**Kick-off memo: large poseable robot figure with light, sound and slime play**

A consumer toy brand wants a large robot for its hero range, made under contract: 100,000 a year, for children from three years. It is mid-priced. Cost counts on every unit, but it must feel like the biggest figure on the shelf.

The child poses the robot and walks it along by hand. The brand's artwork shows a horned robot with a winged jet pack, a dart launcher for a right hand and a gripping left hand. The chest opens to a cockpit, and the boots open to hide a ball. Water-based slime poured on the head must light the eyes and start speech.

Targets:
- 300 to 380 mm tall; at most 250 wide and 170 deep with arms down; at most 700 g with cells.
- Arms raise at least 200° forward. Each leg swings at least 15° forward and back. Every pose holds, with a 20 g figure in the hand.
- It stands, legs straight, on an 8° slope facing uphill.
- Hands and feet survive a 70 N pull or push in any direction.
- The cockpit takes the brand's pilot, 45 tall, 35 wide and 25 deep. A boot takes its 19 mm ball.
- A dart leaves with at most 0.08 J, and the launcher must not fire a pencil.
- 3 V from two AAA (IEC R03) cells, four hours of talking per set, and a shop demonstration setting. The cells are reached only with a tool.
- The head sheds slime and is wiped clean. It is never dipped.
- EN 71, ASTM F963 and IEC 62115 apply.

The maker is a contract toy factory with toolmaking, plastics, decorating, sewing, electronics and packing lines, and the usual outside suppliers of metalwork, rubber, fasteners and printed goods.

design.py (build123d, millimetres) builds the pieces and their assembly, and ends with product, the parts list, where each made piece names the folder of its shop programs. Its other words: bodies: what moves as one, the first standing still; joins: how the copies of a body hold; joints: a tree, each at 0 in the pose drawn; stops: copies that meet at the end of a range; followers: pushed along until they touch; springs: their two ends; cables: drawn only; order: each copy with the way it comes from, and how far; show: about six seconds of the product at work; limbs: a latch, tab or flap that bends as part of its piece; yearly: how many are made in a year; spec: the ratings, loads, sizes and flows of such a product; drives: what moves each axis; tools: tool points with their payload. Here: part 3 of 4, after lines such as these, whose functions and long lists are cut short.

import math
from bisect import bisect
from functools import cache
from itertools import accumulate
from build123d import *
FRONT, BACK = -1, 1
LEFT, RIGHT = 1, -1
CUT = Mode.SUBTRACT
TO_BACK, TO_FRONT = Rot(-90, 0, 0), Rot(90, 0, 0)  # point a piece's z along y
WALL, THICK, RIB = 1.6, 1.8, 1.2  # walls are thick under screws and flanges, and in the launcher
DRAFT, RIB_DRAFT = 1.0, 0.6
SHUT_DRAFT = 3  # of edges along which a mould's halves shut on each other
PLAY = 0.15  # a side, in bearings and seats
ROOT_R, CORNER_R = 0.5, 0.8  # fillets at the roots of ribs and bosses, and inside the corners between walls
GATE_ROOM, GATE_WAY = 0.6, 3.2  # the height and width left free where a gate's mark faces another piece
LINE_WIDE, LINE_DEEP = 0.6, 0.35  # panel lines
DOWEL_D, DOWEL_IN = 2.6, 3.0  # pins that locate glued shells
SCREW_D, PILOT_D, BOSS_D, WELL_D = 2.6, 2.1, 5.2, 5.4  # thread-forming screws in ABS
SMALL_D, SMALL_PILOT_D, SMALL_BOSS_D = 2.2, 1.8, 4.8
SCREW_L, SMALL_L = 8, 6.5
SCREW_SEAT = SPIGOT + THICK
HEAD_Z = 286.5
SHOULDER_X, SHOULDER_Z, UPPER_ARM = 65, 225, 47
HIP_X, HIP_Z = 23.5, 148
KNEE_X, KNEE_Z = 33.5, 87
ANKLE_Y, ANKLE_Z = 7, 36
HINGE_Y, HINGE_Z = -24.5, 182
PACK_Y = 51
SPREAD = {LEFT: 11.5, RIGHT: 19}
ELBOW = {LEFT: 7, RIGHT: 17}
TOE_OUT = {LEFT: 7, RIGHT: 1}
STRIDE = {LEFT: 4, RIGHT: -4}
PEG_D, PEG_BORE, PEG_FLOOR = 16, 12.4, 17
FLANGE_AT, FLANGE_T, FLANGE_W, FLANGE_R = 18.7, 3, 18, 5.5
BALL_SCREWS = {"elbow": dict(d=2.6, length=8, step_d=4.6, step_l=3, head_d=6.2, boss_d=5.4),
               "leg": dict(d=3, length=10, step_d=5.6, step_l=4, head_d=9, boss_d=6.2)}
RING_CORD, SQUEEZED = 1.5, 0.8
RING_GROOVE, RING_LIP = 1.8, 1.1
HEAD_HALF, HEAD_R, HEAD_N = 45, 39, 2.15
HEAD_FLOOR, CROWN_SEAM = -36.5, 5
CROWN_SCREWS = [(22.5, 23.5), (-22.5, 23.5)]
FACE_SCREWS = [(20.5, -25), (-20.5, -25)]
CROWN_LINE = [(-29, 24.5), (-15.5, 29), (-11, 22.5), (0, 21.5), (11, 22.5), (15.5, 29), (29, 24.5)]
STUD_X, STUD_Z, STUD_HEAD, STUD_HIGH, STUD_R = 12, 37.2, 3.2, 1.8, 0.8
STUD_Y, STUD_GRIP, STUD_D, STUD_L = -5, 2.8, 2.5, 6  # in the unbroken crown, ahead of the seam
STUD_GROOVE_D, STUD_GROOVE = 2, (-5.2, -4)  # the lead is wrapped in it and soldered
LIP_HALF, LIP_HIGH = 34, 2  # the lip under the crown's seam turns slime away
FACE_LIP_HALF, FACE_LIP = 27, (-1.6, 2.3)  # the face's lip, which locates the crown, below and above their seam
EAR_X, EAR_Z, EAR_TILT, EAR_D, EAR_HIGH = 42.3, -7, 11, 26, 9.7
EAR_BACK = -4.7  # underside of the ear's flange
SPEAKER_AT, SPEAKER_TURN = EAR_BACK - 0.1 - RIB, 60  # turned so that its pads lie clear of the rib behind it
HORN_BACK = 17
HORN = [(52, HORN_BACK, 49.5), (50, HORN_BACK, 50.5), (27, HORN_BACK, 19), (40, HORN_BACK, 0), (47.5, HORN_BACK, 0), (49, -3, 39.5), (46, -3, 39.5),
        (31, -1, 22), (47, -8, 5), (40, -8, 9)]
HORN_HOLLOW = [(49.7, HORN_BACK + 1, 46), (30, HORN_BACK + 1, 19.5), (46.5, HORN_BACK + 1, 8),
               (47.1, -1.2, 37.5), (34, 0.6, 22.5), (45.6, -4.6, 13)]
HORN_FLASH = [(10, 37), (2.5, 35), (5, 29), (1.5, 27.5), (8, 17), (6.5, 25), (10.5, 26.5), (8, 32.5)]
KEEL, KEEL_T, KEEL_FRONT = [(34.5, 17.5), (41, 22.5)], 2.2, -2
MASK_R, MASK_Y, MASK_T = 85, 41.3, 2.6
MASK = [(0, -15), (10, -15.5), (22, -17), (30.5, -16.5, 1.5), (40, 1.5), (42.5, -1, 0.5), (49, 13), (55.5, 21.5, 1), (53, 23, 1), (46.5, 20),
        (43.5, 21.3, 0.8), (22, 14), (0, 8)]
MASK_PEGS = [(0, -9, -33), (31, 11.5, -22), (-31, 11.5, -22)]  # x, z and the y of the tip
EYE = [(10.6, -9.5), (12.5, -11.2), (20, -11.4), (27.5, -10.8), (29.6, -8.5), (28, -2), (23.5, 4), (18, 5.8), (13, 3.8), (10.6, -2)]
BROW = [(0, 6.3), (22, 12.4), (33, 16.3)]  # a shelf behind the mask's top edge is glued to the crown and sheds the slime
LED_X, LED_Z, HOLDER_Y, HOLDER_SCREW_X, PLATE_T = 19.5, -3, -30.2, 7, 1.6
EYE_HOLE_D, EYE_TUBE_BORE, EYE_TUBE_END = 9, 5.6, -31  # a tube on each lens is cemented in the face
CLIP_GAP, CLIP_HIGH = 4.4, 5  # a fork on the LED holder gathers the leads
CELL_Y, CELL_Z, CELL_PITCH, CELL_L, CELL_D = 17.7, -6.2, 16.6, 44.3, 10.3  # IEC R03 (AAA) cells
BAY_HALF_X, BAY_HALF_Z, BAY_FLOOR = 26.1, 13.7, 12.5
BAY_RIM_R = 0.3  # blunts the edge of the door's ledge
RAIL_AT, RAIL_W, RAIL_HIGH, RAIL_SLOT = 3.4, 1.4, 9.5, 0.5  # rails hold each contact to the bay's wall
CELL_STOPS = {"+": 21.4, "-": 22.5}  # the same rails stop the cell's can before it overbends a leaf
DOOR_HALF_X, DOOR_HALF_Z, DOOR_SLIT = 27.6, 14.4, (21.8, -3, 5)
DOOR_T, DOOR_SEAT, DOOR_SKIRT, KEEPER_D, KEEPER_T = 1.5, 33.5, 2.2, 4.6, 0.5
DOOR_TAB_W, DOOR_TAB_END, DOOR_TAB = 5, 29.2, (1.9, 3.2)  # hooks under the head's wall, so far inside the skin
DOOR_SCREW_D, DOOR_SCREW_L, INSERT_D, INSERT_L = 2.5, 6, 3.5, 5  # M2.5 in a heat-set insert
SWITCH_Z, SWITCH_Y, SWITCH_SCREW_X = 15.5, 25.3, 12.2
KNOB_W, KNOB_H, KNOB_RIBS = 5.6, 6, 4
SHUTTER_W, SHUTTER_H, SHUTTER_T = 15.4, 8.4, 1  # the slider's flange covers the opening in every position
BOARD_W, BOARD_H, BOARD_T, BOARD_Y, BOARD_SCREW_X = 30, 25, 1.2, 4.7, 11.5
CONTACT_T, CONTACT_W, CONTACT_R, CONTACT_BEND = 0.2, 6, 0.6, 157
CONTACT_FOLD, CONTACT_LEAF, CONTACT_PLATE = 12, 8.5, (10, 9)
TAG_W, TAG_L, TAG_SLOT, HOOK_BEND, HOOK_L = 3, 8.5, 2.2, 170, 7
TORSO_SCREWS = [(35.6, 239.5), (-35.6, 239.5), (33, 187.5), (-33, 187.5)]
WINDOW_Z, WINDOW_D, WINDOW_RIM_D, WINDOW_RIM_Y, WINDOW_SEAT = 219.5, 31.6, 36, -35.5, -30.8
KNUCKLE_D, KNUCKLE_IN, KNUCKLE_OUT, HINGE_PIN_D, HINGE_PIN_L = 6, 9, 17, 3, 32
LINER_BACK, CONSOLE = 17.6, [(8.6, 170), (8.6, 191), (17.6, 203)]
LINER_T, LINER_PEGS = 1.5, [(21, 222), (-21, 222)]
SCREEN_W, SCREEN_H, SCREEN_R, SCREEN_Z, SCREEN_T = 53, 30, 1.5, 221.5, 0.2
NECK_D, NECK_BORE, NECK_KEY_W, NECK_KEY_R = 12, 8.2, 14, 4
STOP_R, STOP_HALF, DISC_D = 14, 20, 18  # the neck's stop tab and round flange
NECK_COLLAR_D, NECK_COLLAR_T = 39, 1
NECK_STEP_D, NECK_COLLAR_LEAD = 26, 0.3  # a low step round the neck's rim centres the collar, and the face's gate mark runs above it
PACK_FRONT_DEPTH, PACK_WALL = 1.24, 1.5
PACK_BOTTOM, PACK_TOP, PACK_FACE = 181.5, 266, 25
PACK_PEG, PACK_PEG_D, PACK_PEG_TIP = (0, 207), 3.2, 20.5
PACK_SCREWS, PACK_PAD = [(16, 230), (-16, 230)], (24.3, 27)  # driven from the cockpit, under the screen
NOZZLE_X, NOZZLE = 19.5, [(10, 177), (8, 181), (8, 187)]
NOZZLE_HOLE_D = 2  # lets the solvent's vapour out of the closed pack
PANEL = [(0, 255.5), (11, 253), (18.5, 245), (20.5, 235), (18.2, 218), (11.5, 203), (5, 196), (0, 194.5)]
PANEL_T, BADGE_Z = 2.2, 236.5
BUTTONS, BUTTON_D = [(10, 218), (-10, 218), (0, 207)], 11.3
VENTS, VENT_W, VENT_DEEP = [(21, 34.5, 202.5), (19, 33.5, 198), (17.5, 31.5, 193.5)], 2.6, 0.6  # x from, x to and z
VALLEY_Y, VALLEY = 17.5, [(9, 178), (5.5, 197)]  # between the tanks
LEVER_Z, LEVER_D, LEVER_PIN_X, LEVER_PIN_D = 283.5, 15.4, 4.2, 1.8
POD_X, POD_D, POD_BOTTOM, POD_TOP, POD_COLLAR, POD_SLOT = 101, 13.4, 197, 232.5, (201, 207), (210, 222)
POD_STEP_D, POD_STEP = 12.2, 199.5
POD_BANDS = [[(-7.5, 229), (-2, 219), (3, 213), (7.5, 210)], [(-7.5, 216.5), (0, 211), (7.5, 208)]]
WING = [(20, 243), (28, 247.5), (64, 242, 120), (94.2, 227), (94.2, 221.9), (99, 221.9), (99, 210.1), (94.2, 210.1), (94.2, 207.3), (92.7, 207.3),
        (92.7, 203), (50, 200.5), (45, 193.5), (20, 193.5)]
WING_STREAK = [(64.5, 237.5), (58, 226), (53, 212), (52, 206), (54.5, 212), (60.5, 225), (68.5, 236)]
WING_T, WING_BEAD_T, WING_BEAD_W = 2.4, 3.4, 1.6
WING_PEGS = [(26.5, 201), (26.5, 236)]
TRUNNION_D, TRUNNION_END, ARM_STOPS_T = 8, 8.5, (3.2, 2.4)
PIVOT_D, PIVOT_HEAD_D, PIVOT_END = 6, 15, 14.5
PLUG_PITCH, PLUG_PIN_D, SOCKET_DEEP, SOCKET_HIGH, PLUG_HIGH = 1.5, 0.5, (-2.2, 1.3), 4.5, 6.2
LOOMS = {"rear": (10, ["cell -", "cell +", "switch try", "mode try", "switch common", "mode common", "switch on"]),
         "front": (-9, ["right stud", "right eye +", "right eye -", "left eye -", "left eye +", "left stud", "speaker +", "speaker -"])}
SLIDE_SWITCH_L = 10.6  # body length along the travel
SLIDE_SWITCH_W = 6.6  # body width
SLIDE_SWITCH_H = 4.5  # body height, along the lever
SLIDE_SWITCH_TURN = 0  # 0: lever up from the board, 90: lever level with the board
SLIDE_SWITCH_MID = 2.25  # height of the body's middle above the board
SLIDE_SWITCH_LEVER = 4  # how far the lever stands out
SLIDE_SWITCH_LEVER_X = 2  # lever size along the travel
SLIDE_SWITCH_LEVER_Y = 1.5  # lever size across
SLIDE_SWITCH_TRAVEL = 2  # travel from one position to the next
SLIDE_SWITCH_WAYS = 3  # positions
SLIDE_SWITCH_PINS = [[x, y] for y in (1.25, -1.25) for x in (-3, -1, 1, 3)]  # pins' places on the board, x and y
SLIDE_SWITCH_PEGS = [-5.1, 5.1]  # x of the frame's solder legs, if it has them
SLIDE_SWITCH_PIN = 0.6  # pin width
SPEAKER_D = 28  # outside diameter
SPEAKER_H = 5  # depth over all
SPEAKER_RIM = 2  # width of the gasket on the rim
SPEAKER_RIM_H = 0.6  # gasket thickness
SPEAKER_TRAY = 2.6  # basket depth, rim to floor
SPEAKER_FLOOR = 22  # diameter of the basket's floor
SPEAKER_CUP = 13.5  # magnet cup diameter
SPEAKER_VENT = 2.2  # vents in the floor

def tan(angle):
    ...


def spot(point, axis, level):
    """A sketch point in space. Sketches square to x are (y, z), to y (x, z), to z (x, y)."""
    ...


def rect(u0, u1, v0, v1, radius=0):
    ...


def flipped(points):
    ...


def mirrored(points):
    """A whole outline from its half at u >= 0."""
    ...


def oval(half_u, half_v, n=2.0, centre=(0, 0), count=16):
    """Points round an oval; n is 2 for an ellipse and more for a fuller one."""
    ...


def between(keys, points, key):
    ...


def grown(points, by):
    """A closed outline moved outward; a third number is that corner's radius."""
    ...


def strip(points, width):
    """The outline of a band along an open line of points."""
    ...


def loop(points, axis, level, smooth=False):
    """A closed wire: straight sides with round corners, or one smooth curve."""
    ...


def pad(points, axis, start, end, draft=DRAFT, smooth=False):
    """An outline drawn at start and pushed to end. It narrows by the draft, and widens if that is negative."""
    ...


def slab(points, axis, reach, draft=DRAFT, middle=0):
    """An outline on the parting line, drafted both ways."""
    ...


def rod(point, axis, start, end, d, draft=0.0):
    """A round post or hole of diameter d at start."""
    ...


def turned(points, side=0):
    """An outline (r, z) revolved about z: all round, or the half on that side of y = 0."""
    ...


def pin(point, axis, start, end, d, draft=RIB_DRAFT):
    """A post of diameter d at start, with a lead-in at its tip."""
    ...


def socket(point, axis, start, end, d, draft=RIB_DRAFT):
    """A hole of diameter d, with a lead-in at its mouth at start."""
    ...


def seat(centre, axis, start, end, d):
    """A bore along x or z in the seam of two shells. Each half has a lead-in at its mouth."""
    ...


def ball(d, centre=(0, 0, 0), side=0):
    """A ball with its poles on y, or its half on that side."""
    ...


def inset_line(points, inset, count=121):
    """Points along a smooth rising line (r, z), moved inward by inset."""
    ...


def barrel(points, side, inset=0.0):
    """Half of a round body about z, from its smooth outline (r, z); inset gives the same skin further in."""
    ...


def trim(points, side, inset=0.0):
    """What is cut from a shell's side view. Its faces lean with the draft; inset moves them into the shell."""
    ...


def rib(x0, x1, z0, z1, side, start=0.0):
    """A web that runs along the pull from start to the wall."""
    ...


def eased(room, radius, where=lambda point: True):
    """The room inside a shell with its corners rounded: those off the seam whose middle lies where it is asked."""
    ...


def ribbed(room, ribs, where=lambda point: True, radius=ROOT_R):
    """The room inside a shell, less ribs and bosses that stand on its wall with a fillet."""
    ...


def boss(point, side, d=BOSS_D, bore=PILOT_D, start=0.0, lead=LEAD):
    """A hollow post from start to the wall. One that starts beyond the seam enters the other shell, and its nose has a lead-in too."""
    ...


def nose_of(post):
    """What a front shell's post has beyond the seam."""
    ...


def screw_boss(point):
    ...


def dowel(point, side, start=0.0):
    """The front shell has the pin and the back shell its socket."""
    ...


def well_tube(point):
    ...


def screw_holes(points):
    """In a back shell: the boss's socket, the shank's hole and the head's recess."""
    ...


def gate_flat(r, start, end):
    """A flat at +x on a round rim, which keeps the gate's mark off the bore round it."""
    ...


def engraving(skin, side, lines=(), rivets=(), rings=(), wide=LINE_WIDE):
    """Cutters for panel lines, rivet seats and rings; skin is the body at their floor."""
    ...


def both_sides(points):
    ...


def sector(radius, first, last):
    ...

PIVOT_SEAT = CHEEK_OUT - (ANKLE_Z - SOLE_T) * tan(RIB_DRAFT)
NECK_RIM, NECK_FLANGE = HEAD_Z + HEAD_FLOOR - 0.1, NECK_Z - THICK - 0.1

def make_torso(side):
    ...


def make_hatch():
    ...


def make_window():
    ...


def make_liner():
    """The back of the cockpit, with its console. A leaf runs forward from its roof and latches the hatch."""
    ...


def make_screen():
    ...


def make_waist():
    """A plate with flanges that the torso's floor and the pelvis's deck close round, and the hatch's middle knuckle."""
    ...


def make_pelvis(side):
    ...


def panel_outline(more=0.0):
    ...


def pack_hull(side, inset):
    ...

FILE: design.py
@cache
def pack_form(side, inset):
    """Twin tanks with their nozzles, the filler neck, and at the back the hump that carries the panel."""
    nozzle = [(0, NOZZLE[0][1]), *((r - inset, z) for r, z in NOZZLE), (0, NOZZLE[-1][1])]
    parts = [Pos(s * NOZZLE_X, 0, 0) * turned(nozzle, side).cut(trim(rect(-15, 15, 160, NOZZLE[0][1] + 0.1), side, inset)) for s in (1, -1)]
    parts.append(pad(rect(inset - 14, 14 - inset, PACK_TOP - 12, PACK_TOP - inset, 2.5 - inset), "y", 0, side * (7.5 - inset)))
    tanks = pack_hull(side, inset).cut(trim(rect(-45, 45, 160, PACK_BOTTOM), side, inset))
    if side == BACK:
        (r0, z0), (r1, z1) = VALLEY
        valley = Pos(0, VALLEY_Y, 0) * turned([(0, z0), (r0 + inset, z0), (r1 + inset, z1), (0, z1)])
        face = PACK_FACE - 1.5 * inset
        hump = Solid.make_loft([loop(panel_outline(more - inset), "y", y, True) for y, more in ((4, 6), (face - 6, 4.6), (face, 1.8))])
        if inset:
            tanks = tanks.cut(valley)
            parts.append(hump)
        else:  # outside, the hump blends into the tanks
            body = tanks.fuse(hump).solid()
            tanks = body.fillet(CORNER_R, new_edges(tanks, hump, combined=body)).cut(valley.cut(hump))
    return tanks.fuse(*parts)


def wing_bead(more=0.0):
    """The raised border along the wing's upper edge."""
    edge = WING[1:4]
    under = [(x, z - WING_BEAD_W, *(radius - WING_BEAD_W for radius in r)) for x, z, *r in edge[::-1]]
    return pad(grown(edge + under, more), "y", -WING_BEAD_T / 2 - more, WING_BEAD_T / 2 + more, 0)


def pack_notches():
    """Slots for the wings' roots, the lever's hole and one in each nozzle."""
    root = pad(grown(WING, 0.1), "y", -WING_T / 2 - 0.03, WING_T / 2 + 0.03, 0).fuse(wing_bead(0.1)) & pad(rect(0, 42, 190, 250), "y", -5, 5, 0)
    holes = [rod((s * NOZZLE_X, 0), "z", NOZZLE[0][1] - 1, NOZZLE[1][1], NOZZLE_HOLE_D) for s in (1, -1)]
    return [root, Rot(0, 0, 180) * root, seat(0, "z", PACK_TOP - PACK_WALL - 0.5, PACK_TOP + 1, 7.2), *holes]


def pack_pilots(more=0.0):
    tip = PACK_PAD[0] + SCREW_L - PACK_Y
    return [socket(point, "y", PACK_PAD[1] - PACK_Y, tip + 0.6 + more, PILOT_D + 0.06 + 2 * more) for point in PACK_SCREWS]

def pack_window():
    """Under the panel's badge."""
    return pad(oval(15, 12, centre=(0, BADGE_Z)), "y", PACK_FACE - 4, PACK_FACE, -DRAFT, True)


@cache
def make_pack(side):
    dowels = both_sides(WING_PEGS)
    ribs = [dowel(point, side) for point in dowels]
    if side == FRONT:  # shoulders for the wings, and the screws' bosses
        ribs += [rib(x - RIB / 2, x + RIB / 2, z - 3.5, z + 3.5, side, WING_T / 2 + 0.05) for x, z in dowels]
        ribs += [rod(point, "y", PACK_PAD[0] + SCREW_L + 2 - PACK_Y, -40, BOSS_D, -RIB_DRAFT) for point in PACK_SCREWS]
    vents = [[(s * x0, z), (s * x1, z)] for s in (1, -1) for x0, x1, z in VENTS]
    with BuildPart() as pack:
        add(pack_form(side, 0))
        if side == BACK:
            add(engraving(pack_hull(side, VENT_DEEP), side, vents, wide=VENT_W), mode=CUT)
            add(engraving(pack_form(side, LINE_DEEP), side, [[(0, PANEL[0][1] + 1), (0, PACK_TOP - 1)]]), mode=CUT)
            add([pad(panel_outline(0.15), "y", PACK_FACE - 1, PACK_FACE + 1, 0, True), pack_window()], mode=CUT)
            tip = PANEL[-1][1]  # a notch takes the panel's gate mark
            add(pad(rect(-GATE_WAY / 2, GATE_WAY / 2, tip - GATE_ROOM, tip + 1), "y", PACK_FACE - 1, PACK_FACE + 1, -DRAFT), mode=CUT)
        add(eased(pack_form(side, PACK_WALL), CORNER_R).cut(*ribs), mode=CUT)
        add(pack_notches(), mode=CUT)
        if side == FRONT:
            add([pin(point, "y", -2, DOWEL_IN + 2, DOWEL_D + 0.04) for point in dowels])
            for point, tip, d in ((PACK_PEG, PACK_PEG_TIP + 0.1, PACK_PEG_D), *((point, PACK_PAD[1], BOSS_D + 0.6) for point in PACK_SCREWS)):
                root = pack_hull(side, PACK_WALL / 2).find_intersection_points(Axis(spot(point, "y", -60), (0, 1, 0)))[0][0].Y
                add(rod(point, "y", tip - PACK_Y, root, d, -RIB_DRAFT))
            add(pack_pilots(), mode=CUT)
    return pack.part


def badge_core(more=0.0):
    return pad(oval(14.5 + more, 11 + more, centre=(0, BADGE_Z)), "y", PACK_FACE - 2, PACK_FACE + 0.3 + more, 5, True)


@cache
def make_panel():
    back = PACK_FACE - 1
    with BuildPart() as panel:
        add(pad(panel_outline(), "y", back, back + PANEL_T, 5, True))
        add(pad(oval(16.5, 13, centre=(0, BADGE_Z)), "y", back + 1, back + PANEL_T + 1.3, 5, True))
        add(badge_core(), mode=CUT)
        add([rod(point, "y", back, back + 1, BUTTON_D + 1.8) for point in BUTTONS], mode=CUT)
        add([rod(point, "y", back, back + 5, BUTTON_D + 0.2) for point in BUTTONS], mode=CUT)
    return panel.part


@cache
def make_button():
    r = BUTTON_D / 2
    with BuildPart() as button:
        add(turned([(r + 0.7, 0), (r + 0.7, 1), (r, 1), (r - 0.08, 4.6, 0.8), (0, 4.9), (0, 3.2), (r - 1.6, 3), (r - 1.5, 0)]))
        add(gate_flat(r + 0.7, 0, 2), mode=CUT)
    return button.part


@cache
def lever_form(inset):
    less, under = 0.8 * inset, PACK_TOP - PACK_WALL - 0.1
    if inset:
        stem = [(0, under - 3), (3.5 - less, under - 3), (3.5 - less, PACK_TOP + 1), (4 - less, LEVER_Z), (0, LEVER_Z)]
    else:
        stem = [(0, under - 1.7), (5.3, under - 1.8), (5.3, under - 0.05), (3.5, under), (3.5, PACK_TOP), (4.6, PACK_TOP + 0.05), (4.6, PACK_TOP + 2.4),
                (7.7, PACK_TOP + 2.6, 1.2), (7.7, PACK_TOP + 5.6, 1.2), (4, PACK_TOP + 6), (4, LEVER_Z), (0, LEVER_Z)]
    return turned(stem, FRONT).fuse(ball(LEVER_D - 2 * less, (0, 0, LEVER_Z), FRONT))


@cache
def make_lever_half():
    """A pin on one side of the knob enters the other half's socket."""
    with BuildPart() as half:
        add(lever_form(0))
        add(lever_form(WALL).cut(boss((-LEVER_PIN_X, LEVER_Z), FRONT, LEVER_PIN_D + 2.5, LEVER_PIN_D + 0.1)), mode=CUT)
        add(pin((LEVER_PIN_X, LEVER_Z), "y", 2 - LEVER_D / 2, 2, LEVER_PIN_D + 0.1))
    return half.part


@cache
def make_wing():
    with BuildPart() as wing:
        add([pad(WING, "y", -WING_T / 2, WING_T / 2, 0), wing_bead()])
        add([pad(WING_STREAK, "y", s * (WING_T / 2 - LINE_DEEP), s * WING_T, 0) for s in (1, -1)], mode=CUT)
        add([rod(point, "y", -WING_T, WING_T, DOWEL_D + 0.2) for point in WING_PEGS], mode=CUT)
    return wing.part


def pod_slot(past=0.0):
    return pad(rect(-WING_T / 2 - 0.05, WING_T / 2 + 0.05, *POD_SLOT), "x", 1.5 - POD_D / 2 + 1.2, -POD_D / 2 - 1 - past, -RIB_DRAFT)


@cache
def pod_form(inset):
    r = POD_D / 2 - inset
    return turned([(0, POD_BOTTOM - inset), (r, POD_BOTTOM - inset), (r - 0.45, POD_TOP - inset, r - 0.7), (0, POD_TOP - inset)])


@cache
def make_pod():
    (low, high), collar = POD_COLLAR, POD_D / 2 + 1.4
    flutes = [[(x, low - 1), (x, high + 1)] for x in (-6, -2.2, 2.2, 6)]
    with BuildPart() as pod:
        add(pod_form(0))
        add([cutter for side in (FRONT, BACK) for cutter in engraving(pod_form(LINE_DEEP), side, POD_BANDS)], mode=CUT)
        add(turned([(POD_STEP_D / 2, POD_BOTTOM - 1), (collar, POD_BOTTOM - 1), (collar, POD_STEP + 0.1), (POD_STEP_D / 2, POD_STEP)]), mode=CUT)
        add(turned([(5.5, low - 0.2), (collar, low + 0.1, 0.4), (collar, high - 0.1, 0.4), (5.5, high + 0.2)]))
        add([cutter for side in (FRONT, BACK) for cutter in engraving(rod((0, 0), "z", low - 2, high + 2, 2 * (collar - LINE_DEEP)), side, flutes)], mode=CUT)
        add([pod_form(WALL), pod_slot()], mode=CUT)
    return pod.part


# ---------------------------------------------------------------- head
EGG = oval(HEAD_R, HEAD_HALF, HEAD_N, count=48)[23:0:-1]


@cache
def egg(side, inset):
    return Rot(0, 90, 0) * barrel(EGG, side, inset)


@cache
def head_form(side, inset):
    return egg(side, inset).cut(pad(rect(-40, 40, -50, HEAD_FLOOR + inset * THICK / WALL), "y", 0, side * 60, -RIB_DRAFT))


def ear_place(hand):
    """Its z points out of the ear."""
    return Pos(hand * EAR_X, 0, EAR_Z) * Rot(0, hand * (90 + EAR_TILT), 0)


def keel_slots(side):
    return [pad(strip(line, KEEL_T + 0.1), "y", 0, HORN_BACK + 3 if side == BACK else KEEL_FRONT - 0.1, -RIB_DRAFT if side == BACK else 0)
            for line in (KEEL, flipped(KEEL))]


def stud_holes(past=0.0):
    """Each with a flat seat for the stud's head."""
    r, head = STUD_D / 2 + 0.03, STUD_HEAD / 2 + PLAY
    hole = turned([(0, -STUD_GRIP - 0.5), (r, -STUD_GRIP - 0.5), (r, -0.2), (r + 0.2, 0), (head, 0), (head + 0.1, 4 + past), (0, 4 + past)])
    return [Pos(s * STUD_X, STUD_Y, STUD_Z) * hole for s in (1, -1)]


def head_notches():
    """Seats of ears and neck post in the seam."""
    return [*(ear_place(s) * seat(0, "z", EAR_BACK + 1, 4, EAR_D + 0.3) for s in (1, -1)), seat(0, "z", HEAD_FLOOR - 1, HEAD_FLOOR + THICK + 1, NECK_D + 0.2)]


def head_ribs(side):
    """Keys for the neck post, a blind web behind the right ear, and the speaker's cradle behind the left one."""
    half = NECK_KEY_W / 2 + PLAY
    ribs = [rib(s * half, s * (half + 2), HEAD_FLOOR, HEAD_FLOOR + THICK + 2.6, side) for s in (1, -1)]
    ribs.append(ear_place(RIGHT) * rib(-30, 30, SPEAKER_AT, SPEAKER_AT + RIB - 0.1, side))
    cradle = rib(-35, 35, SPEAKER_AT - 1.2, SPEAKER_AT + RIB - 0.1, side).cut(rod((0, 0), "z", -20, 0, SPEAKER_D - 2 * SPEAKER_RIM),
        seat(0, "z", -20, SPEAKER_AT, SPEAKER_D + 0.2))
    return ribs + [ear_place(LEFT) * cradle, ear_place(LEFT) * rib(-3, 3, SPEAKER_AT - SPEAKER_H - 0.1 - RIB, SPEAKER_AT - SPEAKER_H - 0.1, side)]


def mask_sockets(more=0.0):
    return [rod((x, z), "y", tip + more, -45, 2.95 + 2 * more, -RIB_DRAFT) for x, z, tip in MASK_PEGS]


def below_seam(more=0.0):
    """The seam between face and crown falls toward the mask."""
    fall, level = tan(SHUT_DRAFT), CROWN_SEAM + more
    return pad([(5, level + 5 * fall), (-45, level - 45 * fall), (-45, -60), (5, -60)], "x", -70, 70, 0)


@cache
def head_front():
    """Face and crown before the seam parts them."""
    *webs, speaker_rib = head_ribs(FRONT)
    ribs = [speaker_rib, *(screw_boss(point) for point in CROWN_SCREWS + FACE_SCREWS)]
    ribs += [rib(x - 2.6, x + 2.6, STUD_Z - STUD_GRIP, HEAD_R, FRONT, LIP_HIGH + 0.3) for x in (STUD_X, -STUD_X)]
    ribs += [boss((s * HOLDER_SCREW_X, LED_Z), FRONT, SMALL_BOSS_D, SMALL_PILOT_D, -HOLDER_Y) for s in (1, -1)]
    ribs += [rod((x, z), "y", tip + 1.3, -45, 5.6, -DRAFT) for x, z, tip in MASK_PEGS]
    with BuildPart() as front:
        add(head_form(FRONT, 0))
        add(engraving(egg(FRONT, LINE_DEEP), FRONT, [CROWN_LINE]), mode=CUT)
        add(ribbed(head_form(FRONT, WALL), webs).cut(*ribs), mode=CUT)
        add([*head_notches(), *keel_slots(FRONT), *mask_sockets(), *stud_holes()], mode=CUT)
        add([rod((s * LED_X, LED_Z), "y", EYE_TUBE_END + 1, -45, EYE_HOLE_D - 0.1, -RIB_DRAFT) for s in (1, -1)], mode=CUT)
    return front.part


def face_lip_blank(half=FACE_LIP_HALF, draft=0.0):
    return below_seam(FACE_LIP[1]).cut(below_seam(FACE_LIP[0])) & pad(rect(-half, half, -20, 20), "y", 0, -44, draft)


@cache
def make_face_shell():
    with BuildPart() as face:
        add(head_front())
        add(below_seam(), mode=Mode.INTERSECT)
        root, lip = egg(FRONT, WALL / 2) & below_seam(), egg(FRONT, WALL + 0.05)
        add([(part & face_lip_blank()).cut(egg(FRONT, WALL + 1.1)) for part in (root, lip)])
        add([nose_of(screw_boss(point)) for point in FACE_SCREWS])
    return face.part


@cache
def make_crown():
    with BuildPart() as crown:
        add(head_front())
        add(below_seam(), mode=CUT)
        add([nose_of(screw_boss(point)) for point in CROWN_SCREWS])
    return crown.part


def bay(more=0.0, sunk=0.0):
    return pad(rect(-BAY_HALF_X - more, BAY_HALF_X + more, CELL_Z - BAY_HALF_Z - more, CELL_Z + BAY_HALF_Z + more), "y", BAY_FLOOR - sunk, 45, -RIB_DRAFT)


def door_blank(more=0.0):
    return pad(grown(rect(-DOOR_HALF_X, DOOR_HALF_X, CELL_Z - DOOR_HALF_Z, CELL_Z + DOOR_HALF_Z, 1), more), "y", 5, 45, 0)


SHUTTER_Y = SWITCH_Y + SLIDE_SWITCH_H + PLAY
SWITCH_WALL = SHUTTER_Y + SHUTTER_T + PLAY
SWITCH_RUN = SLIDE_SWITCH_TRAVEL * (SLIDE_SWITCH_WAYS - 1)


def switch_pocket(more=0.0):
    return pad(grown(rect(-6, 6, SWITCH_Z - 3.8, SWITCH_Z + 3.8, 1), more), "y", SWITCH_WALL + 1.4 - more, 45, -DRAFT)


def slider_way(wide, high, start, end):
    """Room for something that wide and high to slide through the switch's travel."""
    x, z = (wide + SWITCH_RUN) / 2 + PLAY, high / 2 + PLAY
    return pad(rect(-x, x, SWITCH_Z - z, SWITCH_Z + z), "y", start, end, 0)


CELLS_Z = (CELL_Z + CELL_PITCH / 2, CELL_Z - CELL_PITCH / 2)
BAY_BACK, INSERT_TOP = BAY_FLOOR - PLATE_T, DOOR_SEAT - KEEPER_T


def door_boss_core(more=0.0):
    return rod((0, CELL_Z), "y", INSERT_TOP - INSERT_L - 2.5 + more, BAY_BACK - 1, 2.8 + 2 * more, -RIB_DRAFT)


def cell_rails():
    """Two at each end of each cell. The upper cell's plus points to the right, the lower one's to the left."""
    rails = []
    for z, up in zip(CELLS_Z, (1, -1)):
        for end, pole in ((-up, "+"), (up, "-")):
            for z0, z1 in ((z + up * RAIL_AT, z + up * (CELL_D / 2 + 1)), (z - up * RAIL_AT, z - up * (RAIL_AT + RAIL_W))):
                rail = pad(rect(end * (CELL_STOPS[pole] - 0.05), end * (BAY_HALF_X - RAIL_SLOT), z0, z1), "y", BAY_FLOOR - 0.5, BAY_FLOOR + RAIL_HIGH, RIB_DRAFT)
                ramp = [(end * (CELL_STOPS[pole] + x), BAY_FLOOR + RAIL_HIGH + y) for x, y in ((-0.5, -2.5), (1.5, 0.5), (-0.5, 0.5))]
                rails.append(rail.cut(pad(ramp, "z", z0 - (z1 - z0), z1 + (z1 - z0), 0)))
    return rails


def tab_blank(x0, x1, more=0.0):
    return pad(rect(-x0, -x1, CELL_Z - DOOR_TAB_W / 2 - more, CELL_Z + DOOR_TAB_W / 2 + more), "y", BAY_BACK - 1, 45, 0)


def tab_channel():
    """Runs up outside the bay's wall, to the underside of the skin where the door's tab hooks."""
    half, x, knee, top = DOOR_TAB_W / 2 + 0.4, 0.2 - DOOR_HALF_X, 22, 35
    lean = pad([(x, knee), (x - (top + 1 - knee) * tan(SHUT_DRAFT), top + 1), (x + 1, top + 1), (x + 1, knee)], "z", CELL_Z - 5, CELL_Z + 5, 0)
    return pad(rect(x, -DOOR_TAB_END - 2, CELL_Z - half, CELL_Z + half), "y", BAY_BACK - 1, top, RIB_DRAFT).cut(lean)


def seam_band(inset, width):
    line = [(x, z) for z, x in inset_line(EGG, inset)]
    return strip([between([x for x, _ in line], line, LIP_HALF * k / 8) for k in range(-8, 9)], width)


@cache
def make_head_back():
    screws, guide = CROWN_SCREWS + FACE_SCREWS, SHUTTER_H / 2 + 1.4
    *webs, speaker_rib = head_ribs(BACK)
    room = ribbed(head_form(BACK, WALL), [bay(2, PLATE_T)], radius=CORNER_R)
    room = ribbed(room, webs + [well_tube(point) for point in CROWN_SCREWS])
    hollow = eased(bay(), ROOT_R, lambda point: point.Y < HEAD_R and abs(point.Z - CELL_Z) > BAY_HALF_Z - 1)  # square where the contacts stand
    ribs = [speaker_rib, *(well_tube(point) for point in FACE_SCREWS)]
    ribs += [rib(RIB - SWITCH_SCREW_X, SWITCH_SCREW_X - RIB, SWITCH_Z - guide - 1, SWITCH_Z + guide, BACK, SHUTTER_Y - 0.2)]
    ribs += [rib(x - 2.8, x + 2.8, z, z + 5, BACK, BAY_BACK + 0.5) for x, z in FACE_SCREWS]
    ribs += [pad(seam_band(WALL + 0.35, 2), "y", 0, 20, -RIB_DRAFT)]
    ribs += [boss((s * SWITCH_SCREW_X, SWITCH_Z), BACK, SMALL_BOSS_D - 0.4, SMALL_PILOT_D, SWITCH_Y) for s in (1, -1)]
    ribs += [boss((s * BOARD_SCREW_X, CELL_Z), BACK, SMALL_BOSS_D, SMALL_PILOT_D, BOARD_Y) for s in (1, -1)]
    slots = [pad(rect(s * (BAY_HALF_X - TAG_SLOT), s * BAY_HALF_X, z - TAG_W / 2 - 0.1, z + TAG_W / 2 + 0.1), "y", BAY_BACK - 1, BAY_FLOOR + 1, 0)
             for s in (1, -1) for z in CELLS_Z]
    post = CELL_PITCH / 2 - CELL_D / 2 - 0.1
    with BuildPart() as back:
        add(head_form(BACK, 0))
        add(engraving(egg(BACK, LINE_DEEP), BACK, [[(-20, 28), *CROWN_LINE[1:-1], (20, 28)]]), mode=CUT)
        add(door_blank(0.2).cut(egg(BACK, DOOR_T + 0.05)), mode=CUT)
        add(hollow, mode=CUT)
        fillet([edge for edge in back.edges(Select.LAST) if edge.bounding_box().min.Y > BAY_FLOOR + RAIL_HIGH], BAY_RIM_R)
        add(room.cut(*ribs), mode=CUT)
        add([*head_notches(), *keel_slots(BACK), *screw_holes(screws), switch_pocket(), tab_channel() & egg(BACK, WALL + 0.1)], mode=CUT)
        add([tab_blank(BAY_HALF_X - 1, DOOR_HALF_X + 0.2, 0.15).cut(egg(BACK, DOOR_TAB[1] + 0.6)),
             (tab_blank(DOOR_HALF_X, DOOR_HALF_X + 1, 0.15) & egg(BACK, WALL + 0.05)).cut(egg(BACK, DOOR_TAB[1] + 0.6))], mode=CUT)
        add([pad(grown(seam_band(WALL + 0.7, 1.4), -0.2), "y", 0, -LIP_HIGH), *cell_rails()])
        add(pad(rect(-4.2, 4.2, CELL_Z - post, CELL_Z + post, post - 0.2), "y", BAY_FLOOR - 0.5, INSERT_TOP, RIB_DRAFT))
        add([rod((0, CELL_Z), "y", DOOR_SEAT, INSERT_TOP - INSERT_L - 1, INSERT_D), door_boss_core(), *slots], mode=CUT)
        add([slider_way(SHUTTER_W, SHUTTER_H, SHUTTER_Y - 1, SWITCH_WALL), slider_way(KNOB_W, KNOB_H, SHUTTER_Y, 45)], mode=CUT)
    return back.part


def door_well(more=0.0):
    return rod((0, CELL_Z), "y", DOOR_SEAT + PLATE_T - more, 45, 2 * DOOR_SCREW_D + 0.4 + 2 * more, -DRAFT)


def door_slit(more=0.0):
    """For a finger nail."""
    x, z0, z1 = DOOR_SLIT
    return pad(grown(rect(x - 0.6, x + 0.6, z0, z1), more), "y", 20, 45, 0).cut(egg(BACK, 2.2 + more))


@cache
def make_battery_door():
    """A tab hooks it at one end. A skirt enters the upper half of the bay and sheds slime."""
    ribs = [rib(x - RIB / 2, x + RIB / 2, CELL_Z - BAY_HALF_Z + 0.4, CELL_Z + BAY_HALF_Z - 0.6, BACK, CELL_Y + CELL_D / 2 + 0.4) for x in (-14, 14)]
    x, top, low = BAY_HALF_X - 0.5, CELL_Z + BAY_HALF_Z - 0.5, CELL_Z + DOOR_TAB_W
    skirt = pad(strip([(-x, low), (-x, top), (x, top), (x, low)], 1), "y", 20, 45, 0).cut(egg(BACK, DOOR_T + DOOR_SKIRT))
    root = tab_blank(BAY_HALF_X - 3, DOOR_HALF_X - 0.1).cut(egg(BACK, DOOR_TAB[1]))
    with BuildPart() as door:
        add(egg(BACK, 0) & door_blank())
        add(ribbed(egg(BACK, DOOR_T), [rod((0, CELL_Z), "y", DOOR_SEAT, 45, 8, -DRAFT), *ribs]).cut(skirt, root, door_slit(1.1)), mode=CUT)
        add((tab_blank(BAY_HALF_X, DOOR_TAB_END) & egg(BACK, DOOR_TAB[0])).cut(egg(BACK, DOOR_TAB[1])))
        add([door_well(), door_slit(), rod((0, CELL_Z), "y", 30, 45, DOOR_SCREW_D + 0.2)], mode=CUT)
    return door.part


def visor(inset):
    """The sphere on which mask and lenses lie."""
    return Solid.make_sphere(MASK_R - inset, Plane((0, MASK_Y, 0), x_dir=(0, 1, 0), z_dir=(0, 0, 1)))


def eye_blank(hand, more=0.0):
    return pad(grown(EYE if hand == LEFT else flipped(EYE), more), "y", -25, -50, 0, True)


@cache
def make_mask():
    pegs = [rod((x, z), "y", tip, -50, 2.85, -RIB_DRAFT) for x, z, tip in MASK_PEGS]
    brow = pad(strip(flipped(BROW[1:]) + BROW, 0.9), "y", -16, -50, -RIB_DRAFT).cut(egg(FRONT, -0.05))
    with BuildPart() as mask:
        add(pad(grown(mirrored(MASK), 0.2), "y", -15, -45, RIB_DRAFT) & visor(0))
        add(pad(grown([point[:2] for point in mirrored(MASK)], -1.2), "y", -5, -50, 0).cut(visor(LINE_DEEP)), mode=CUT)
        add(visor(MASK_T).cut(*pegs, brow), mode=CUT)
        add([eye_blank(hand) for hand in (LEFT, RIGHT)], mode=CUT)
    return mask.part


@cache
def make_lens(hand):
    with BuildPart() as lens:
        add(eye_blank(hand, -0.1) & visor(0.8))
        add(eye_blank(hand, 1.2) & visor(MASK_T + 0.02))
        add(visor(MASK_T + 1.2).cut(boss((hand * LED_X, LED_Z), FRONT, EYE_HOLE_D - 0.2, EYE_TUBE_BORE, -EYE_TUBE_END, PLAY)), mode=CUT)
    return lens.part


@cache
def horn_foot(more):
    """The head's side, which keeps rising toward the front so that the horn draws."""
    def section(y, scale):
        r, half = math.sqrt(HEAD_R ** 2 - max(y, 0) ** 2), HEAD_HALF * (1 - (max(y, 0) / HEAD_R) ** HEAD_N) ** (1 / HEAD_N)
        return loop(oval(scale * half + more, scale * r + more, HEAD_N - 0.06 * max(y, 0) / HORN_BACK, count=24), "y", y, True)
    return Solid.make_loft([section(y, scale) for y, scale in ((-12, 1.02), (-4, 1.015), (3, 1.012), (10, 1.014), (HORN_BACK + 2, 1.018))])


def horn_hollow(hand):
    return ConvexPolyhedron([(hand * x, y, z) for x, y, z in HORN_HOLLOW], mode=Mode.PRIVATE).solid().cut(horn_foot(THICK))


@cache
def make_horn(hand):
    """Open behind. Its foot follows the head, and its keel is glued in a slot there."""
    points = [(hand * x, y, z) for x, y, z in HORN]
    with BuildPart() as horn:
        ConvexPolyhedron(points)
        flash = pad(HORN_FLASH, "x", hand * 46, hand * 60, 0)
        add(flash.cut(Pos(-hand * LINE_DEEP, 0, 0) * horn.part), mode=CUT)
        add([horn_foot(0), ear_place(hand) * pad(rect(-EAR_D / 2 - 0.3, EAR_D / 2 + 0.3, -40, EAR_D / 2 + 0.3, EAR_D / 2), "z", -5, 15, 0)], mode=CUT)
        add(pad(strip(KEEL if hand == LEFT else flipped(KEEL), KEEL_T - 0.1), "y", KEEL_FRONT + 0.1, HORN_BACK, -RIB_DRAFT))
        add(horn_hollow(hand), mode=CUT)
    return horn.part


@cache
def make_ear():
    r, lip = EAR_D / 2, EAR_BACK + THICK
    with BuildPart() as ear:
        add(turned([(r + 1.3, EAR_BACK), (r + 1.3, lip), (r, lip), (r - 0.6, 5.2, 1.5), (9.2, 6.2), (8.5, EAR_HIGH - 0.3, 1), (0, EAR_HIGH),
                    (0, EAR_HIGH - 1.8), (6.9, EAR_HIGH - 2), (7.6, 4.6), (r - 2.3, 3.7), (r - 1.8, EAR_BACK)]))
        with Locations((0, 0, EAR_HIGH)):
            Hole(0.9, 3)
            with PolarLocations(5, 7):
                Hole(0.9, 3)
    return ear.part


@cache
def make_stud():
    r, groove, (low, high) = STUD_D / 2, STUD_GROOVE_D / 2, STUD_GROOVE
    with BuildPart() as stud:
        add(turned([(0, STUD_HIGH), (STUD_HEAD / 2, STUD_HIGH, STUD_R), (STUD_HEAD / 2, 0), (r, 0), (r, high), (groove, high), (groove, low), (r, low),
                    (r, -STUD_L), (0, -STUD_L)]))
    return stud.part


NECK_TOP = HEAD_Z + HEAD_FLOOR + THICK + 0.1


def neck_core(past=0.0):
    return rod((0, 0), "z", NECK_FLANGE - FLANGE_T - 0.5, NECK_TOP + 6 + past, NECK_BORE, -DRAFT)


@cache
def make_neck_post():
    """The round flange turns under the torso's collar, the square one is keyed in the head. The friction ring slides on over the cone."""
    half, r, top = NECK_KEY_W / 2, NECK_D / 2, NECK_TOP + 5
    cone = turned([(0, NECK_TOP - 1), (half + 1.5, NECK_TOP - 1), (half + 1.5, NECK_TOP + 2), (r - 0.2, top), (0, top)])
    with BuildPart() as post:
        add(rod((0, 0), "z", NECK_FLANGE - 1, NECK_TOP + 1, NECK_D))
        low = NECK_FLANGE - FLANGE_T
        tab = pad(sector(STOP_R, 90 - STOP_HALF, 90 + STOP_HALF), "z", low, NECK_FLANGE - 0.6, 0)
        add(rod((0, 0), "z", low, NECK_FLANGE, DISC_D).fuse(tab) & slab(rect(-15, 15, low, NECK_FLANGE), "y", 15, RIB_DRAFT))
        add(pad(rect(-half, half, -half, half, NECK_KEY_R), "z", NECK_TOP, top, 0) & cone & slab(rect(-15, 15, NECK_TOP, top), "y", 15, RIB_DRAFT))
        add(neck_core(), mode=CUT)
    return post.part


@cache
def make_neck_collar():
    """Lies round the step of the neck's bearing, under the head."""
    bore, r, lead = NECK_STEP_D / 2 + PLAY, NECK_COLLAR_D / 2, NECK_COLLAR_LEAD
    with BuildPart() as collar:
        add(turned([(bore + lead, 0), (r, 0), (r, NECK_COLLAR_T), (bore, NECK_COLLAR_T), (bore, lead)]))
    return collar.part


@cache
def make_led_holder():
    with BuildPart() as holder:
        with BuildSketch():
            SlotCenterToCenter(2 * LED_X, 7)
            with Locations((LED_X, 0), (-LED_X, 0)):
                Circle(1.55, mode=CUT)
            with Locations((HOLDER_SCREW_X, 0), (-HOLDER_SCREW_X, 0)):
                Circle(SMALL_D / 2 + 0.1, mode=CUT)
        extrude(amount=PLATE_T)
        add([pad(rect(s * CLIP_GAP / 2, s * (CLIP_GAP / 2 + RIB), -2.5, 2.5), "z", PLATE_T, PLATE_T + CLIP_HIGH) for s in (1, -1)])
    return holder.part


@cache
def make_switch_clamp():
    """The switch stands in its cradle, with its pins through the floor."""
    body = rect(-SLIDE_SWITCH_L / 2, SLIDE_SWITCH_L / 2, -SLIDE_SWITCH_W / 2, SLIDE_SWITCH_W / 2)
    with BuildPart() as clamp:
        with BuildSketch():
            SlotCenterToCenter(2 * SWITCH_SCREW_X, SLIDE_SWITCH_W + 2.6)
            Rectangle(SLIDE_SWITCH_L + 0.1, 1.8, mode=CUT)
            Rectangle(SLIDE_SWITCH_L - 2.6, SLIDE_SWITCH_W - 2.2, mode=CUT)
            with Locations((SWITCH_SCREW_X, 0), (-SWITCH_SCREW_X, 0)):
                Circle(SMALL_D / 2 + 0.1, mode=CUT)
        extrude(amount=PLATE_T)
        add(pad(grown(body, RIB), "z", PLATE_T, PLATE_T + 2.8).cut(pad(grown(body, 0.05), "z", PLATE_T, PLATE_T + 3, -DRAFT)))
    return clamp.part


def slider_socket(more=0.0):
    x, y = SLIDE_SWITCH_LEVER_X / 2 - 0.02 + more, SLIDE_SWITCH_LEVER_Y / 2 - 0.02 + more
    return pad(rect(-x, x, -y, y), "z", 0, SLIDE_SWITCH_LEVER - PLAY + more, 0)


@cache
def make_slider():
    """The ribbed knob, pressed on the switch's lever."""
    top = SLIDE_SWITCH_LEVER + 1
    with BuildPart() as slider:
        Box(SHUTTER_W, SHUTTER_H, SHUTTER_T, align=(Align.CENTER, Align.CENTER, Align.MIN))
        add(pad(rect(-KNOB_W / 2, KNOB_W / 2, -KNOB_H / 2, KNOB_H / 2, 0.4), "z", SHUTTER_T, top))
        pitch = KNOB_W / (KNOB_RIBS + 0.2)
        add([pad(rect(x - 0.5, x + 0.5, 0.3 - KNOB_H / 2, KNOB_H / 2 - 0.3), "z", top, top + 0.4, 25)
             for x in (pitch * (k - (KNOB_RIBS - 1) / 2) for k in range(KNOB_RIBS))])
        add(slider_socket(), mode=CUT)
    return slider.part


def contact_places(cells):
    return [CELL_PITCH * (k - (cells - 1) / 2) for k in range(cells)]


def contact_blank(cells, length, tail):
    """The flat strip from the bay's floor: one plate that slides in behind the rails, and for each cell a leaf that ends that far above the floor, and a tag below."""
    places, half, tag, outline = contact_places(cells), CONTACT_W / 2, TAG_W / 2, []
    plate, high = CONTACT_PLATE[0] / 2, CONTACT_PLATE[1]
    for x in places:
        outline += [(x + u, v) for u, v in [(-tag, 0), (-tag, -tail), (tag, -tail), (tag, 0)]]
    outline += [(places[-1] + plate, 0), (places[-1] + plate, high)]
    for x in places[::-1]:
        outline += [(x + u, v) for u, v in [(half, high), (half, length), (-half, length), (-half, high)]]
    return outline + [(places[0] - plate, high), (places[0] - plate, 0)]


@cache
def make_contact(cells):
    """For each cell a folded leaf, drawn free, which the cell presses back by 0.9; and a hook that springs out under the bay's floor."""
    with BuildPart() as contact:
        add(pad(contact_blank(cells, CONTACT_FOLD, TAG_L), "z", 0, CONTACT_T, 0))
        for x in contact_places(cells):
            for y, angle, length, wide in ((CONTACT_FOLD, CONTACT_BEND, CONTACT_LEAF, CONTACT_W), (-TAG_L, -HOOK_BEND, HOOK_L, TAG_W)):
                with BuildSketch(Plane.YZ.offset(x - wide / 2)):
                    with BuildLine():
                        arcs = [CenterArc((y, CONTACT_T + CONTACT_R), radius, -90, angle) for radius in (CONTACT_R, CONTACT_R + CONTACT_T)]
                        run = (arcs[0] % 1) * length
                        Polyline(arcs[0] @ 1, arcs[0] @ 1 + run, arcs[1] @ 1 + run, arcs[1] @ 1)
                        Line(arcs[0] @ 0, arcs[1] @ 0)
                    make_face()
                extrude(amount=wide)
    return contact.part


def loom_pins(loom):
    row, names = LOOMS[loom]
    return {name: (PLUG_PITCH * (k - (len(names) - 1) / 2), row) for k, name in enumerate(names)}

@cache
def make_board():
    with BuildPart() as board:
        with BuildSketch():
            Rectangle(BOARD_W, BOARD_H)
            with Locations((BOARD_SCREW_X, 0), (-BOARD_SCREW_X, 0)):
                Circle(SMALL_D / 2 + 0.1, mode=CUT)
            with Locations(*(point for loom in LOOMS for point in loom_pins(loom).values())):
                Circle(PLUG_PIN_D / 2 + 0.1, mode=CUT)
        extrude(amount=BOARD_T)
    return board.part


# ---------------------------------------------------------------- bought parts
@cache
def make_screw(d, length):
    """Pan head, cross recess, thread-forming."""
    head, high = 0.95 * d, 0.83 * d
    with BuildPart() as screw:
        add(turned([(0, high), (head, high, 0.35 * d), (head, 0), (d / 2, 0), (d / 2, 0.8 * d - length), (0.1 * d, -length), (0, -length)]))
        with Locations((0, 0, high)):
            Box(d, 0.22 * d, high, mode=CUT)
            Box(0.22 * d, d, high, mode=CUT)
    return screw.part


@cache
def make_ring(bore, cord):
    with BuildPart() as ring:
        Torus((bore + cord) / 2, cord / 2)
    return ring.part


@cache
def make_shoulder_screw(kind):
    """Thread-forming; the face of its shoulder lies at z = 0."""
    d, length, step_d, step_l, head_d = (BALL_SCREWS[kind][key] for key in ("d", "length", "step_d", "step_l", "head_d"))
    high = step_l + 2
    with BuildPart() as screw:
        add(turned([(0, high), (head_d / 2, high, 0.9), (head_d / 2, step_l), (step_d / 2, step_l), (step_d / 2, 0), (d / 2, 0),
                    (d / 2, 1 - length), (0.8, -length), (0, -length)]))
        with Locations((0, 0, high)):
            Box(d, 0.6, 2.4, mode=CUT)
            Box(0.6, d, 2.4, mode=CUT)
    return screw.part


@cache
def make_keeper():
    """Its bore grips the thread, and is drawn at the thread's diameter"""
    with BuildPart() as washer:
        with BuildSketch():
            Circle(KEEPER_D / 2)
            Circle(DOOR_SCREW_D / 2, mode=CUT)
        extrude(amount=KEEPER_T)
    return washer.part


@cache
def make_door_screw():
    """ISO 7045 pan head."""
    r, high = DOOR_SCREW_D / 2, 2.1
    with BuildPart() as screw:
        add(turned([(0, high), (2 * r, high, 1), (2 * r, 0), (r, 0), (r, 0.3 - DOOR_SCREW_L), (r - 0.3, -DOOR_SCREW_L), (0, -DOOR_SCREW_L)]))
        with Locations((0, 0, high)):
            Box(DOOR_SCREW_D, 0.55, high, mode=CUT)
            Box(0.55, DOOR_SCREW_D, high, mode=CUT)
    return screw.part


@cache
def make_insert():
    with BuildPart() as insert:
        Cylinder(INSERT_D / 2, INSERT_L, align=(Align.CENTER, Align.CENTER, Align.MAX))
        Hole(DOOR_SCREW_D / 2)
    return insert.part


def plug_outline(loom, more=0.0):
    """The plug's nose, with the two ribs that key it."""
    half, (y0, y1) = PLUG_PITCH * len(LOOMS[loom][1]) / 2 + 0.15, SOCKET_DEEP
    return grown(mirrored([(half, y1 - 0.5), (half, y0 + 0.4), (half - 1, y0 + 0.4), (half - 1, y0 + 1)]), more)


@cache
def make_socket(loom):
    half = PLUG_PITCH * (len(LOOMS[loom][1]) + 1) / 2
    with BuildPart() as header:
        add(pad(rect(-half, half, *SOCKET_DEEP), "z", 0, SOCKET_HIGH, 0))
        add(pad(plug_outline(loom), "z", 1, SOCKET_HIGH, 0), mode=CUT)
        with Locations(*((x, 0, 0) for x, _ in loom_pins(loom).values())):
            Cylinder(PLUG_PIN_D / 2, 2.7, align=(Align.CENTER, Align.CENTER, Align.MAX))
    return header.part


@cache
def make_plug(loom):
    half = PLUG_PITCH * (len(LOOMS[loom][1]) + 1) / 2
    with BuildPart() as plug:
        add([pad(plug_outline(loom, 0.02), "z", 1, SOCKET_HIGH, 0), pad(rect(-half, half, *SOCKET_DEEP), "z", SOCKET_HIGH, PLUG_HIGH, 0)])
    return plug.part


@cache
def make_hinge_pin():
    with BuildPart() as pin:
        Cylinder(HINGE_PIN_D / 2, HINGE_PIN_L, align=(Align.CENTER, Align.CENTER, Align.MIN))
        chamfer(pin.edges().filter_by(GeomType.CIRCLE), 0.2)
        with Locations((0, 0, HINGE_PIN_L / 2)), PolarLocations(HINGE_PIN_D / 2, 10):  # the knurl's crests, 3.15 across, are left off
            Box(0.2, 0.2, KNUCKLE_IN, rotation=(0, 0, 45), mode=CUT)
    return pin.part


@cache
def make_cell():
    r, can = CELL_D / 2, CELL_L - 1.2
    with BuildPart() as cell:
        add(turned([(0, 0), (r, 0, 0.5), (r, can, 0.5), (1.85, can), (1.85, CELL_L), (0, CELL_L)]))
    return cell.part


@cache
def make_led():
    with BuildPart() as led:
        add(turned([(0, 0), (1.9, 0), (1.9, 1), (1.5, 1), (1.5, 5.16, 1.45), (0, 5.16)]))
        with Locations((1.27, 0, -2), (-1.27, 0, -2)):
            Box(0.5, 0.5, 4)
    return led.part


def make_slide_switch_body():
    run = SLIDE_SWITCH_TRAVEL * (SLIDE_SWITCH_WAYS - 1)
    with BuildPart() as body:
        with Locations(Location((0, 0, SLIDE_SWITCH_MID), (SLIDE_SWITCH_TURN, 0, 0))):
            Box(SLIDE_SWITCH_L - 0.4, SLIDE_SWITCH_W - 0.4, SLIDE_SWITCH_H)  # base
            with Locations((0, 0, 0.4)):
                Box(SLIDE_SWITCH_L, SLIDE_SWITCH_W, SLIDE_SWITCH_H - 0.8)  # steel frame folded round it
            with Locations((0, 0, SLIDE_SWITCH_H / 2)):
                Box(SLIDE_SWITCH_LEVER_X + run + 0.2, SLIDE_SWITCH_LEVER_Y + 0.2, 2, mode=Mode.SUBTRACT)
        with Locations(*[(x, y, -1.2) for x, y in SLIDE_SWITCH_PINS]):
            Box(SLIDE_SWITCH_PIN, 0.4, 4)
        for x in SLIDE_SWITCH_PEGS:
            with Locations((x, 0, -1)):
                Box(0.3, 1.1, 4)
    return body.part


def make_slide_switch_lever():
    with BuildPart() as lever:  # drawn at the -x end of its travel
        with Locations(Location((-SLIDE_SWITCH_TRAVEL * (SLIDE_SWITCH_WAYS - 1) / 2, 0, SLIDE_SWITCH_MID), (SLIDE_SWITCH_TURN, 0, 0))):
            with Locations((0, 0, SLIDE_SWITCH_H / 2 - 0.95)):
                Box(SLIDE_SWITCH_LEVER_X, SLIDE_SWITCH_LEVER_Y, SLIDE_SWITCH_LEVER + 0.95, align=(Align.CENTER, Align.CENTER, Align.MIN))
    return lever.part


def make_speaker_basket():
    a, b, g = SPEAKER_D / 2 - SPEAKER_RIM - 0.8, SPEAKER_FLOOR / 2, -SPEAKER_RIM_H
    with BuildPart() as basket:
        with BuildSketch(Plane.XZ):  # 0.5 mm sheet, pressed to a tray with a flat rim
            with BuildLine():
                Polyline((0, -SPEAKER_TRAY), (b, -SPEAKER_TRAY), (a, g), (SPEAKER_D / 2, g), (SPEAKER_D / 2, g - 0.5), (a + 0.5, g - 0.5),
                         (b + 0.4, -SPEAKER_TRAY - 0.5), (0, -SPEAKER_TRAY - 0.5), close=True)
            make_face()
        revolve(axis=Axis.Z)
        with PolarLocations((SPEAKER_CUP + SPEAKER_FLOOR) / 4, 6):
            Cylinder(SPEAKER_VENT / 2, 100, mode=Mode.SUBTRACT)
        with Locations((0, 0, -SPEAKER_H)):
            Cylinder(SPEAKER_CUP / 2, SPEAKER_H - SPEAKER_TRAY, align=(Align.CENTER, Align.CENTER, Align.MIN))  # the magnet in its cup
        fillet(basket.edges().group_by(Axis.Z)[0], 0.5)
    return basket.part


def make_speaker_cone():
    a, g, c = SPEAKER_D / 2 - SPEAKER_RIM, -SPEAKER_RIM_H, SPEAKER_CUP * 0.36
    roll, low = 0.07 * SPEAKER_D, -SPEAKER_TRAY + 0.6
    with BuildPart() as cone:
        with BuildSketch(Plane.XZ):  # rim, roll, cone and dome: one curve drawn twice, 0.25 mm apart
            with BuildLine():
                for up in (0, 0.25):
                    Line((a - 0.02, g + up), (a - 0.8, g + up))
                    ThreePointArc((a - 0.8, g + up), (a - 0.8 - roll / 2, g + up + 0.1 * roll), (a - 0.8 - roll, g + up))
                    Line((a - 0.8 - roll, g + up), (c, low + up))
                    ThreePointArc((c, low + up), (c / 2, low + up + 0.19 * c), (0, low + up + 0.25 * c))
                Line((a - 0.02, g), (a - 0.02, g + 0.25))
                Line((0, low + 0.25 * c), (0, low + 0.25 * c + 0.25))
            make_face()
        revolve(axis=Axis.Z)
    return cone.part


def make_speaker_gasket():
    with BuildPart() as gasket:
        Cylinder(SPEAKER_D / 2, SPEAKER_RIM_H, align=(Align.CENTER, Align.CENTER, Align.MAX))
        Cylinder(SPEAKER_D / 2 - SPEAKER_RIM, SPEAKER_RIM_H, align=(Align.CENTER, Align.CENTER, Align.MAX), mode=Mode.SUBTRACT)
    return gasket.part


def make_speaker_terminals():
    wide = (SPEAKER_FLOOR - SPEAKER_CUP) / 2 - 0.6
    with BuildPart() as terminals:
        with Locations((0, -(SPEAKER_FLOOR + SPEAKER_CUP) / 4, -SPEAKER_TRAY - 0.5)):
            Box(SPEAKER_CUP * 0.38, wide, 0.6, align=(Align.CENTER, Align.CENTER, Align.MAX))
        with Locations((-SPEAKER_CUP * 0.1, -(SPEAKER_FLOOR + SPEAKER_CUP) / 4, -SPEAKER_TRAY - 1.1),
                       (SPEAKER_CUP * 0.1, -(SPEAKER_FLOOR + SPEAKER_CUP) / 4, -SPEAKER_TRAY - 1.1)):
            Cylinder(min(wide, SPEAKER_CUP * 0.2) * 0.4, 0.2, align=(Align.CENTER, Align.CENTER, Align.MAX))  # solder
    return terminals.part


# ---------------------------------------------------------------- where the links stand
HANDS = (LEFT, RIGHT)
TRUNK = Pos(0, 0, (HIP_Z - KNEE_Z) * (math.cos(math.radians(STRIDE[LEFT])) - 1))
HEAD = TRUNK * Pos(0, 0, HEAD_Z)
JET_PACK = TRUNK * Pos(0, PACK_Y, 0)
OUTWARD = {LEFT: Location(), RIGHT: Rot(0, 0, 180)}  # turns a left-hand piece round for the right
ACROSS = {s: Rot(0, 0, 90 * s) for s in HANDS}  # turns a ball's mark outward
SHOULDERS = {s: TRUNK * Pos(s * SHOULDER_X, 0, SHOULDER_Z) for s in HANDS}
ARMS = {s: SHOULDERS[s] * Rot(0, -s * SPREAD[s], 0) for s in HANDS}
ELBOWS = {s: ARMS[s] * Pos(0, 0, -UPPER_ARM) for s in HANDS}
FOREARMS = {s: ELBOWS[s] * Rot(0, s * ELBOW[s], 0) for s in HANDS}
HIPS = {s: TRUNK * Pos(s * HIP_X, 0, HIP_Z) * Rot(0, 0, s * TOE_OUT[s]) for s in HANDS}
THIGHS = {s: HIPS[s] * Rot(-STRIDE[s], 0, 0) for s in HANDS}
KNEES = {s: THIGHS[s] * Pos(s * (KNEE_X - HIP_X), 0, KNEE_Z - HIP_Z) for s in HANDS}
BENT = {s: KNEES[s] * Rot(STRIDE[s], 0, 0) for s in HANDS}
BOOTS = {s: BENT[s] * Pos(0, 0, -KNEE_Z) for s in HANDS}
GUN = FOREARMS[RIGHT]
PIVOTS = [BOOTS[s] * Pos(way * PIVOT_SEAT, ANKLE_Y, ANKLE_Z) * Rot(0, 90 * way, 0) for s in HANDS for way in (1, -1)]
LEG_BALLS = [joint[s] * ACROSS[s] for joint in (HIPS, KNEES) for s in HANDS]
RING_AT = FLANGE_AT + FLANGE_T + RING_GROOVE / 2
SWITCH = HEAD * Pos(0, SWITCH_Y, SWITCH_Z) * TO_BACK * Rot(0, 0, 180)  # from the left: on, off, try
SPEAKER = HEAD * ear_place(LEFT) * Pos(0, 0, SPEAKER_AT) * Rot(0, 0, SPEAKER_TURN)
BOARD = HEAD * Pos(0, BOARD_Y, CELL_Z) * TO_FRONT
SOCKETS = {loom: BOARD * Pos(0, row, BOARD_T) for loom, (row, _) in LOOMS.items()}
LED_Y = HOLDER_Y + PLATE_T + 1


def contact_place(end, z):
    return HEAD * Pos(end * BAY_HALF_X, BAY_FLOOR, z) * Rot(0, -90 * end, 0)


def screwed(place, points, y, turn=TO_BACK):
    return [place * Pos(x, y, z) * turn for x, z in points]


if __name__ == "__main__":
    screw, small_screw = make_screw(SCREW_D, SCREW_L), make_screw(SMALL_D, SMALL_L)
    ring, arm_ring, toe_ring = make_ring(PEG_D, RING_CORD), make_ring(TRUNNION_D, RING_CORD), make_ring(PIVOT_D, RING_CORD)
    assembly = Compound(children=[
        TRUNK * make_torso(FRONT),  # Torso front-1
        TRUNK * make_torso(BACK),  # Torso back-1
        *[place * screw for place in screwed(TRUNK, TORSO_SCREWS, SCREW_SEAT)],  # Torso screw
        TRUNK * make_liner(),  # Cockpit liner-1
        TRUNK * Pos(0, LINER_BACK - LINER_T, SCREEN_Z) * TO_FRONT * make_screen(),  # Screen-1
        TRUNK * make_hatch(),  # Hatch-1
        TRUNK * Pos(0, WINDOW_SEAT, WINDOW_Z) * TO_FRONT * make_window(),  # Window-1
        TRUNK * Pos(-HINGE_PIN_L / 2, HINGE_Y, HINGE_Z) * Rot(0, 90, 0) * make_hinge_pin(),  # Hinge pin-1
        TRUNK * make_waist(),  # Waist-1
        TRUNK * make_pelvis(FRONT),  # Pelvis front-1
        TRUNK * make_pelvis(BACK),  # Pelvis back-1
        JET_PACK * make_pack(FRONT),  # Jet pack front-1
        JET_PACK * make_pack(BACK),  # Jet pack back-1
        *[place * screw for place in screwed(TRUNK, PACK_SCREWS, PACK_PAD[0], TO_FRONT)],  # Pack screw
